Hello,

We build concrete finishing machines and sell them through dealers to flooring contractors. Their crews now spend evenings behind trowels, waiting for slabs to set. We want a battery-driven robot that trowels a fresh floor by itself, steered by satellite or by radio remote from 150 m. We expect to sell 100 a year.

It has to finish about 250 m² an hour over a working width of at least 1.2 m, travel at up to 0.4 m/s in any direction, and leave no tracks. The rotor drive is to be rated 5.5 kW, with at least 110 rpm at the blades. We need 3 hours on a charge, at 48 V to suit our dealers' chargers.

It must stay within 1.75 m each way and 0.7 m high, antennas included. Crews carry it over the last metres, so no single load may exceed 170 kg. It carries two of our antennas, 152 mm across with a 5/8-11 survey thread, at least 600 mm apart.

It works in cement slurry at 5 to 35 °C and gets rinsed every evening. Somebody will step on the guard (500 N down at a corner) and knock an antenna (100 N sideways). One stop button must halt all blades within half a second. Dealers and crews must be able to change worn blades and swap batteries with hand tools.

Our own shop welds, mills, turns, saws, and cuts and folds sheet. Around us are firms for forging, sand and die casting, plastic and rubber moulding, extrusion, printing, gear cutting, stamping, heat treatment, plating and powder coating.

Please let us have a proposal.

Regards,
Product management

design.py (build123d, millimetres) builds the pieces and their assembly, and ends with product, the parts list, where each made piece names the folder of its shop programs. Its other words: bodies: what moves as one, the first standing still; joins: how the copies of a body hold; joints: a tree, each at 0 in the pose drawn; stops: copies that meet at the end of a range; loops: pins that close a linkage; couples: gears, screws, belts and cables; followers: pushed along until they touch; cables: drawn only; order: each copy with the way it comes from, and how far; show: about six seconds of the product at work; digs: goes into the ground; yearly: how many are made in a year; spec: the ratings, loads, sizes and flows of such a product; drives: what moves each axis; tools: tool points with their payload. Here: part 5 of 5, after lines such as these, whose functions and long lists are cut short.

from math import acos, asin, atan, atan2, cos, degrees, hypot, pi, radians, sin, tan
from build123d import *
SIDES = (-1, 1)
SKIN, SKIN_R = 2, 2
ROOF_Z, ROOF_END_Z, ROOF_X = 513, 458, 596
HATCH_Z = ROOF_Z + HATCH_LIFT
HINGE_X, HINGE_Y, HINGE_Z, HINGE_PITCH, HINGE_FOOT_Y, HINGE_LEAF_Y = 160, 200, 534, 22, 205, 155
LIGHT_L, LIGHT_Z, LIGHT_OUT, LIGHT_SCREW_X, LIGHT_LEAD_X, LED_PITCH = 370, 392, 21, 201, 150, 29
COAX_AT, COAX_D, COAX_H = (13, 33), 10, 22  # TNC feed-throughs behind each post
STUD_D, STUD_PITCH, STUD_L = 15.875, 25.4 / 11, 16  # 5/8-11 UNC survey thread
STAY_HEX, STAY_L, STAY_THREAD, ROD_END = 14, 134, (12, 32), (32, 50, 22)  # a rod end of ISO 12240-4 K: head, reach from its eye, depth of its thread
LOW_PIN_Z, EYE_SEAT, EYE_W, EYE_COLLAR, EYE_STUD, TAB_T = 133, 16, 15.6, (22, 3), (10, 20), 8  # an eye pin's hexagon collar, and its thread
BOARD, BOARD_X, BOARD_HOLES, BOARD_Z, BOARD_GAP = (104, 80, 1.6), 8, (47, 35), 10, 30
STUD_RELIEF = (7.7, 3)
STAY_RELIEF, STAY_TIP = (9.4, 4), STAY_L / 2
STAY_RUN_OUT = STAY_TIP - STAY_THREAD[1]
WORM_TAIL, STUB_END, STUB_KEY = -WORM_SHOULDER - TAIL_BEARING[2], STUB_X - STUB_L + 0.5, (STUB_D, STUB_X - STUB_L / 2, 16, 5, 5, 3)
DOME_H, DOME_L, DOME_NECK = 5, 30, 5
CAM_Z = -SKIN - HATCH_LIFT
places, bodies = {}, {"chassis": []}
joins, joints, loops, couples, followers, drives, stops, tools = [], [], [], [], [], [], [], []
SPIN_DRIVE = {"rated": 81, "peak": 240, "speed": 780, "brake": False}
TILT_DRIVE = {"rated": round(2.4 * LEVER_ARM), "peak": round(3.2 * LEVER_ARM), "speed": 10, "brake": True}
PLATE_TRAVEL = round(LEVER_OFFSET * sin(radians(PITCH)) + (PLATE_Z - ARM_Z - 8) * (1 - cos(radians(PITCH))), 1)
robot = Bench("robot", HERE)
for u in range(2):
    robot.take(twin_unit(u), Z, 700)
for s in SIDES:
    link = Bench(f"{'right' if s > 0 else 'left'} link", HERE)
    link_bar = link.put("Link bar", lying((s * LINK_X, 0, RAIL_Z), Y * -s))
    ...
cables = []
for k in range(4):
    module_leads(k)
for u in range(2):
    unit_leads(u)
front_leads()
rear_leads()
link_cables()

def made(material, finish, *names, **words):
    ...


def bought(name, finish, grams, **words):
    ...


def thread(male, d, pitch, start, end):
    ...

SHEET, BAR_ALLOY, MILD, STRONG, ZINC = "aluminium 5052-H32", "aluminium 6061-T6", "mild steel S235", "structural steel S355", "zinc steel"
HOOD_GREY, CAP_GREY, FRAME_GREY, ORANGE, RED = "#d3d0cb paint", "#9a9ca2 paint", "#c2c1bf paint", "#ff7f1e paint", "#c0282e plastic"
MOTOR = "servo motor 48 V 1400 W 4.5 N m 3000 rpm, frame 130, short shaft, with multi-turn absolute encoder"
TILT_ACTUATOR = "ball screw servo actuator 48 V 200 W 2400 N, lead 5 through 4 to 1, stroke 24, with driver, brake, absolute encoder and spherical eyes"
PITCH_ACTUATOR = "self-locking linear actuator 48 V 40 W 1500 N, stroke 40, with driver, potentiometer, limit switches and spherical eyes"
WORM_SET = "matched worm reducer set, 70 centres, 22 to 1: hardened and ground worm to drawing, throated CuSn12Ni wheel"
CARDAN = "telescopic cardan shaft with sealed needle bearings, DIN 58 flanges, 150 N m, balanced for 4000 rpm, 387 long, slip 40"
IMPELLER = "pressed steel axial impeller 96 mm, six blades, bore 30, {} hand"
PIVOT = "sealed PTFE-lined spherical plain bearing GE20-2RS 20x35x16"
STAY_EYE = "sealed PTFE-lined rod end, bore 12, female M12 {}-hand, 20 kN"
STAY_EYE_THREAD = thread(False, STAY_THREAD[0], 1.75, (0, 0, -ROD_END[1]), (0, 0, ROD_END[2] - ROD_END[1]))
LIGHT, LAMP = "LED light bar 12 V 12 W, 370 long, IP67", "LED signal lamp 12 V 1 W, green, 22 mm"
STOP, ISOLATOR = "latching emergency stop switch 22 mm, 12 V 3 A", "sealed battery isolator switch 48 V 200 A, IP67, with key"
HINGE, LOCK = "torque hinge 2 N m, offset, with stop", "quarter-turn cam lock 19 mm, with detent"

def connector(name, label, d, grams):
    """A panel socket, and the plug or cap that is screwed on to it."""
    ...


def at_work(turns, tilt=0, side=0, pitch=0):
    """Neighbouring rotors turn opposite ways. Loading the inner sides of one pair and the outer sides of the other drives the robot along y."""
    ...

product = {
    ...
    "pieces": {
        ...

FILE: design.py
        **made(MILD, ZINC, "Battery clamp"),
        **made(MILD, ZINC, "Stay", threads=[thread(True, STAY_THREAD[0], 1.75, (0, 0, s * STAY_RUN_OUT), (0, 0, s * STAY_TIP)) for s in SIDES]),
        **made(STRONG, ZINC, "Cross", "Lift lever", "Hub washer", "Backing bar", "Gearbox bracket", "Yoke", "Fan hub"),
        **made("steel C45", ZINC, "Yoke pin", "Tail pin"),
        **made("alloy steel 42CrMo4", ZINC, "Trowel arm"),
        **made("alloy steel 42CrMo4", ZINC, "Eye pin", threads=[thread(True, EYE_STUD[0], 1.5, (0, 0, -STUD_RELIEF[1]), (0, 0, -EYE_STUD[1]))]),
        **made("steel C45", "steel", "Trunnion"),
        **made(BAR_ALLOY, "aluminium", "Lid lug", "Bridge lug", "Gear lid", "Gear cover", "Worm cap", "Motor flange", "Thrust collar", "Pitch fork"),
        **made("aluminium A356", "aluminium", "Gear case"),
        **made("alloy steel 42CrMo4", "steel", "Output shaft"),
        **made("phosphor bronze", "bronze", "Arm bush", "Plate bush"),
        **made("stainless steel 304", "steel", "Output shim"),
        **made("ductile iron", "dark grey paint", "Spider hub"),
        **made("cast iron", "dark grey paint", "Pressure plate"),
        **made("wear steel 450 HB", "steel", "Blade"),
        **made("PA12", "light grey plastic", "Control box", "Box lid", "Cable comb"),
        **made("FR4", "green", "Stop board", "Control board"),
        "Cap screw M3x6": {"bought": "ISO4762 M3x6"},
        "Cap screw M3x10": {"bought": "ISO4762 M3x10"},
        "Cap screw M4x10": {"bought": "ISO4762 M4x10"},
        "Cap screw M5x12": {"bought": "ISO4762 M5x12"},
        "Cap screw M6x12": {"bought": "ISO4762 M6x12"},
        "Cap screw M6x20": {"bought": "ISO4762 M6x20"},
        "Cap screw M6x30": {"bought": "ISO4762 M6x30"},
        "Cap screw M8x25": {"bought": "ISO4762 M8x25"},
        "Cap screw M8x30": {"bought": "ISO4762 M8x30"},
        "Button screw M4x6": {"bought": "ISO7380 M4x6"},
        "Button screw M4x8": {"bought": "ISO7380 M4x8"},
        "Button screw M4x35": {"bought": "ISO7380 M4x35"},
        "Button screw M5x8": {"bought": "ISO7380 M5x8"},
        "Button screw M5x12": {"bought": "ISO7380 M5x12"},
        "Button screw M5x16": {"bought": "ISO7380 M5x16"},
        "Button screw M6x10": {"bought": "ISO7380 M6x10"},
        "Button screw M8x12": {"bought": "ISO7380 M8x12"},
        "Bolt M8x35": {"bought": "ISO4017 M8x35"},
        "Bolt M8x65": {"bought": "ISO4017 M8x65"},
        "Bolt M10x25": {"bought": "ISO4017 M10x25"},
        "Bolt M12x60": {"bought": "ISO4017 M12x60"},
        "Lock nut M4": {"bought": "ISO10511 M4"},
        "Lock nut M5": {"bought": "ISO7040 M5"},
        "Nut M6": {"bought": "ISO4032 M6"},
        "Set screw M6x10": {"bought": "ISO4026 M6x10"},
        "Thin nut M8": {"bought": "ISO4035 M8"},
        "Thin nut M12": {"bought": "ISO4035 M12"},
        "Lock nut M8": {"bought": "ISO7040 M8"},
        "Washer M12": {"bought": "ISO7089 M12"},
        "Wing nut": {"bought": "DIN315 M6"},
        "Clamp rod": {"bought": "ROD M6x230"},
        "Drive pin": {"bought": "ISO2338 8x40"},
        "Guide pin": {"bought": "ISO2338 8x60"},
        "E-clip": {"bought": "DIN6799 9"},
        "Small E-clip": {"bought": "DIN6799 7"},
        "Clinch nut M4": {"bought": "CLINCH M4"},
        "Clinch nut M5": {"bought": "CLINCH M5"},
        "Insert M3": {"bought": "INSERT M3x4"},
        "Cable gland": {"bought": "GLAND M12"},
        "Cover O-ring": {"bought": "ORING 122x2.5"},
        "Cap O-ring": {"bought": "ORING 36x2.5"},
        "Flange O-ring": {"bought": "ORING 58x2.5"},
        "Arm O-ring": {"bought": "ORING 20.5x2.5"},
        "Output cone": bought("taper roller bearing 30207 35x72x18.25", "steel", 200),
        "Output cup": bought("taper roller bearing 30207 35x72x18.25", "steel", 125),
        "Lower cone": bought("taper roller bearing 32008 40x68x19", "steel", 175),
        "Lower cup": bought("taper roller bearing 32008 40x68x19", "steel", 100),
        "Worm cone": bought("taper roller bearing 32007 35x62x18", "steel", 140),
        "Worm cup": bought("taper roller bearing 32007 35x62x18", "steel", 85),
        "Tail cone": bought("taper roller bearing 30203 17x40x13.25", "steel", 48),
        "Tail cup": bought("taper roller bearing 30203 17x40x13.25", "steel", 30),
        "Thrust inner ring": bought("sealed ball bearing 6011-2RS 55x90x18", "steel", 140),
        "Thrust outer ring": bought("sealed ball bearing 6011-2RS 55x90x18", "steel", 250),
        "Trunnion inner ring": bought(PIVOT, "steel", 30),
        "Trunnion outer ring": bought(PIVOT, "steel", 35),
        "Rod end": bought(STAY_EYE.format("right"), ZINC, 115, threads=[STAY_EYE_THREAD]),
        "Left-hand rod end": bought(STAY_EYE.format("left"), ZINC, 115, threads=[STAY_EYE_THREAD]),
        "Left-hand nut M12": bought("thin nut DIN 439 M12, left-hand", ZINC, 8, threads=[thread(False, 12, 1.75, (0, 0, 0), (0, 0, 6))]),
        "Gland nut": bought("cable gland lock nut M12x1.5", "nickel", 2, threads=[thread(False, 12, 1.5, (0, 0, 0), (0, 0, 4))]),
        "Rivet nut": bought("countersunk blind rivet nut M5", ZINC, 2, material="cold-heading steel C10C", set=True, threads=[thread(False, 5, 0.8, (0, 0, 0), (0, 0, -12))]),
        "Beam rivet nut": bought("countersunk blind rivet nut M5", ZINC, 2, material="cold-heading steel C10C", set=True, threads=[thread(False, 5, 0.8, (0, 0, 0), (0, 0, -12))]),
        "Spring washer M10": bought("spring lock washer DIN 127 M10", ZINC, 2.5),
        "Output seal": bought("shaft seal 38x52x7 FKM", "black rubber", 14, material="rubber FKM"),
        "Worm seal": bought("shaft seal 34x47x7 FKM", "black rubber", 10, material="rubber FKM"),
        "Tail seal": bought("shaft seal 16x30x7 FKM", "black rubber", 6, material="rubber FKM"),
        "Plate wiper": bought("rod wiper 45x53x5 NBR", "black rubber", 5, material="rubber NBR"),
        "Hub key": bought("parallel key DIN 6885 A 8x7x45", "steel", 19),
        "Wheel key": bought("parallel key DIN 6885 A 10x8x32", "steel", 19),
        "Stub key": bought("parallel key DIN 6885 A 5x5x16", "steel", 3),
        "Wide washer M5": bought("wide washer DIN 440 M5, 5.5x18x2", ZINC, 3.6),
        "Clevis pin": bought("clevis pin 8x44, with a groove for its clip", ZINC, 20),
        "Yoke bush": bought("PTFE-lined wrapped bush 12x14x6", "bronze", 2),
        "Tail spacer": bought("spacer sleeve 12.2x16x43", "black plastic", 5, material="acetal (POM)"),
        "Adjusting bolt": bought("hardened dome head bolt M8x30, square neck", ZINC, 15, threads=[thread(True, 8, 1.25, (0, 0, -DOME_H - DOME_NECK), (0, 0, -DOME_H - DOME_L))]),
        "Spring washer M8": bought("spring lock washer DIN 127 M8", ZINC, 1.5),
        "Grease nipple": bought("grease nipple DIN 71412 A M6", ZINC, 3, threads=[thread(True, 6, 1, (0, 0, 0), (0, 0, -5))]),
        "Blade rivet": bought("countersunk rivet DIN 661 6x25", "steel", 5, material="cold-heading steel C10C", set=True),
        "Breather": bought("gearbox breather valve M10x1", "brass", 14, threads=[thread(True, 10, 1, (0, 0, 0), (0, 0, -8))]),
        "Flange nut M10": bought("serrated flange nut DIN 6923 M10", ZINC, 11, threads=[thread(False, 10, 1.5, (0, 0, 0), (0, 0, 10))]),
        "Spring washer M6": bought("spring lock washer DIN 127 M6", ZINC, 0.8),
        "Worm shim": bought("shim ring DIN 988 50x62x0.5", "steel", 4),
        "Oil plug": bought("screw plug DIN 910 M10x1, with sealing ring", ZINC, 12, threads=[thread(True, 10, 1, (0, 0, 0), (0, 0, -8))]),
        "Sight glass": bought("oil sight glass M16x1.5", "brass", 18, threads=[thread(True, 16, 1.5, (0, 0, 0), (0, 0, -8))]),
        "Collar pin": bought("half-length grooved pin ISO 8745 10x24", "steel", 15),
        "Coax socket": bought("sealed TNC feed-through M10x0.75, with its two plugs", "nickel", 30, threads=[thread(True, COAX_D, 0.75, (0, 0, 0), (0, 0, -12))]),
        "Shelf grommet": bought("rubber grommet 30x36x2", "black rubber", 4, material="rubber EPDM"),
        "Panel nut M10": bought("panel lock nut M10x0.75", "nickel", 3, threads=[thread(False, COAX_D, 0.75, (0, 0, 0), (0, 0, 4))]),
        "Panel nut M18": bought("panel lock nut M18x1", "nickel", 6, threads=[thread(False, 18, 1, (0, 0, 0), (0, 0, 4))]),
        "Panel nut M19": bought("panel lock nut M19x1", "nickel", 6, threads=[thread(False, 19, 1, (0, 0, 0), (0, 0, 4))]),
        "Panel nut M22": bought("panel lock nut M22x1", "nickel", 7, threads=[thread(False, 22, 1, (0, 0, 0), (0, 0, 4))]),
        "Panel nut M24": bought("panel lock nut M24x1", "nickel", 8, threads=[thread(False, 24, 1, (0, 0, 0), (0, 0, 4))]),
        "Panel nut M32": bought("panel lock nut M32x1", "nickel", 10, threads=[thread(False, 32, 1, (0, 0, 0), (0, 0, 4))]),
        "Board spacer": bought("hexagon spacer M3x30, male and female", "brass", 5, threads=[thread(True, 3, 0.5, (0, 0, 0), (0, 0, -6)), thread(False, 3, 0.5, (0, 0, BOARD_GAP), (0, 0, BOARD_GAP - 8))]),
        "Motor case": bought(MOTOR, "black paint", 3700),
        "Motor shaft": bought(MOTOR, "steel", 1100),
        "Worm": bought(WORM_SET, "steel", 650, material="case-hardening steel 16MnCr5", threads=[thread(False, 5, 0.8, (0, 0, STUB_END), (0, 0, STUB_END + 13))]),
        "Worm wheel": bought(WORM_SET, "bronze", 1450, material="phosphor bronze"),
        "Cardan flange": bought(CARDAN, "black paint", 160),
        "Cardan cross": bought(CARDAN, "steel", 45),
        "Cardan tube": bought(CARDAN, "black paint", 520),
        "Cardan spline": bought(CARDAN, "black paint", 370),
        "Right-hand impeller": bought(IMPELLER.format("right"), ZINC, 55),
        "Left-hand impeller": bought(IMPELLER.format("left"), ZINC, 55),
        "Vent fan": bought("fan 48 V 10 W, 92x92x25, 170 m3/h, IP68", "black plastic", 150),
        "Tilt cylinder": bought(TILT_ACTUATOR, "dark grey paint", 1650),
        "Tilt rod": bought(TILT_ACTUATOR, "chrome", 200),
        "Pitch cylinder": bought(PITCH_ACTUATOR, "aluminium", 790),
        "Pitch rod": bought(PITCH_ACTUATOR, "chrome", 110),
        "Battery": bought("LiFePO4 battery pack 48 V 60 Ah 120 A, 250 A for 5 s, with BMS protection, thermistor and keyed plugs", "#27384f paint", 22500),
        "Servo drive": bought("servo drive 48 V 40 A, 100 A peak, with soft start, safe torque off, CANopen, IP65", "black paint", 650),
        "Power block": bought("sealed fused distribution block 48 V 200 A with control terminals, IP67", "black plastic", 280),
        "Contactor": bought("sealed DC contactor 200 A with mirror contact, coil 12 V 4 W", "black plastic", 380),
        "Fuse holder": bought("sealed fuse holder with MEGA fuse 100 A 58 V, IP67", "black plastic", 110),
        "Charge fuse": bought("sealed fuse holder with blade fuse 25 A 58 V", "black plastic", 45),
        "Converter": bought("sealed DC-DC converter 48 V to 12 V 10 A, fused", "aluminium", 260),
        "Radio receiver": bought("remote control receiver 433 MHz 200 m, 12 V, CAN and two stop contacts", "#e0b020 plastic", 140),
        "Distributor": bought("sealed fused distributor 48 V 60 A and CAN, three M12 outlets with 58 V blade fuses of 7.5 A, 7.5 A and 3 A", "#e0b020 plastic", 140),
        "GNSS receiver": bought("two-antenna RTK GNSS receiver 12 V 3 W, with feed-through ports for CAN and 12 V", "#2a5a9a paint", 480),
        "Antenna": bought("GNSS and 433 MHz combination antenna 152 mm, 5/8-11 mount", "black plastic", 380, threads=[thread(False, STUD_D, STUD_PITCH, (0, 0, 0), (0, 0, STUD_L + 1))]),
        "Light bar": bought(LIGHT, "aluminium", 300, threads=[thread(False, 5, 0.8, (s * LIGHT_L / 2, 0, 0), (s * (LIGHT_L / 2 - 9), 0, 0)) for s in SIDES]),
        "Light lens": bought(LIGHT, "white plastic", 30),
        "Stop switch": bought(STOP, "light grey plastic", 20, threads=[thread(True, 22, 1, (0, 0, 0), (0, 0, -14))]),
        "Stop contacts": bought("clip-on block of two break contacts 24 V 3 A, for a 22 mm emergency stop switch", "light grey plastic", 30),
        "Stop button": bought(STOP, RED, 12),
        "Isolator": bought(ISOLATOR, "black plastic", 140, threads=[thread(True, 22, 1, (0, 0, 0), (0, 0, 26))]),
        "Isolator nut": bought("bezel nut M22x1 of the isolator", "black plastic", 20, threads=[thread(False, 22, 1, (0, 0, 0), (0, 0, 26))]),
        "Isolator key": bought(ISOLATOR, RED, 20),
        "Lamp": bought(LAMP, "black plastic", 25, threads=[thread(True, 22, 1, (0, 0, 0), (0, 0, -14))]),
        "Lamp dome": bought(LAMP, "#9be8a0 plastic", 15),
        **connector("Signal", "keyed 7-pole panel connector M24 10 A, with its cable plug", 24, (40, 60)),
        **connector("Power", "keyed 12-pole panel connector M32 16 A, with its cable plug", 32, (90, 130)),
        **connector("Charge", "keyed touch-proof 2-pole charging socket M18 25 A, with its cap", 18, (25, 10)),
        **connector("Front hood", "keyed 8-pole panel connector M32 10 A, with its cable plug", 32, (70, 100)),
        **connector("Isolator", "touch-proof 2-pole panel connector M32 120 A, 300 A for 5 s, with its cable plug", 32, (110, 150)),
        **connector("Rear hood", "keyed panel connector M32 with three coaxial and two 10 A contacts, with its cable plug", 32, (80, 110)),
        "Hinge foot": bought(HINGE, "black paint", 45, threads=[thread(False, 4, 0.7, (s * HINGE_PITCH / 2, HINGE_FOOT_Y, ROOF_Z + SKIN), (s * HINGE_PITCH / 2, HINGE_FOOT_Y, ROOF_Z + SKIN + 9)) for s in SIDES]),
        "Hinge leaf": bought(HINGE, "black paint", 40, threads=[thread(False, 4, 0.7, (s * HINGE_PITCH / 2, HINGE_LEAF_Y, HATCH_Z + SKIN), (s * HINGE_PITCH / 2, HINGE_LEAF_Y, HATCH_Z + SKIN + 5)) for s in SIDES]),
        "Lock body": bought(LOCK, "chrome", 25, threads=[thread(True, 19, 1, (0, 0, 0), (0, 0, -14))]),
        "Lock barrel": bought(LOCK, "chrome", 20, threads=[thread(False, 4, 0.7, (0, 0, CAM_Z - 3), (0, 0, CAM_Z + 5))]),
        "Lock cam": bought("ramped cam for a quarter-turn lock, 55 long", ZINC, 22),
        "Hatch seal": bought("self-adhesive hollow EPDM sealing strip 10x20", "black rubber", 110, material="rubber EPDM"),
    },
    "bodies": bodies,
    "joins": joins,
    "joints": joints,
    "loops": loops,
    "couples": couples,
    "followers": followers,
    "stops": stops,
    "drives": drives,
    "tools": tools,
    "digs": [f"Blade-{k + 1}" for k in range(len(places["Blade"]))],  # tilted or pitched, the blades press into the fresh concrete
    "cables": cables,
    "order": robot.steps,
    "show": [
        {"light": True, "seconds": 0.2},
        {"move": at_work(1, pitch=PLATE_TRAVEL * 0.55), "seconds": 1.2, "steady": True},
        {"move": at_work(2.5, tilt=1.6, pitch=PLATE_TRAVEL * 0.55), "seconds": 1.2, "steady": True},
        {"move": at_work(4, tilt=-1.6, pitch=PLATE_TRAVEL * 0.55), "seconds": 1.2, "steady": True},
        {"move": at_work(5.5, side=1.6, pitch=PLATE_TRAVEL * 0.55), "seconds": 1.2, "steady": True},
        {"move": at_work(6.5), "seconds": 1.2, "steady": True},
    ],
    "spec": {"size": [1525, 1740, None], "grams": 260000, "volts": 48, "watts": 5500, "run_hours": 3,
             "loads": [{"joint": "front right spin", "newton_metres": SPIN_DRIVE["rated"]},
                       {"joint": "front right tilt", "newton_metres": TILT_DRIVE["rated"]},
                       {"joint": "front right side tilt", "newton_metres": TILT_DRIVE["rated"]},
                       {"on": "Guard corner-1", "newtons": 500, "way": [0, 0, -1]},
                       {"on": "Antenna-1", "newtons": 100, "way": [1, 0, 0]}]},
}
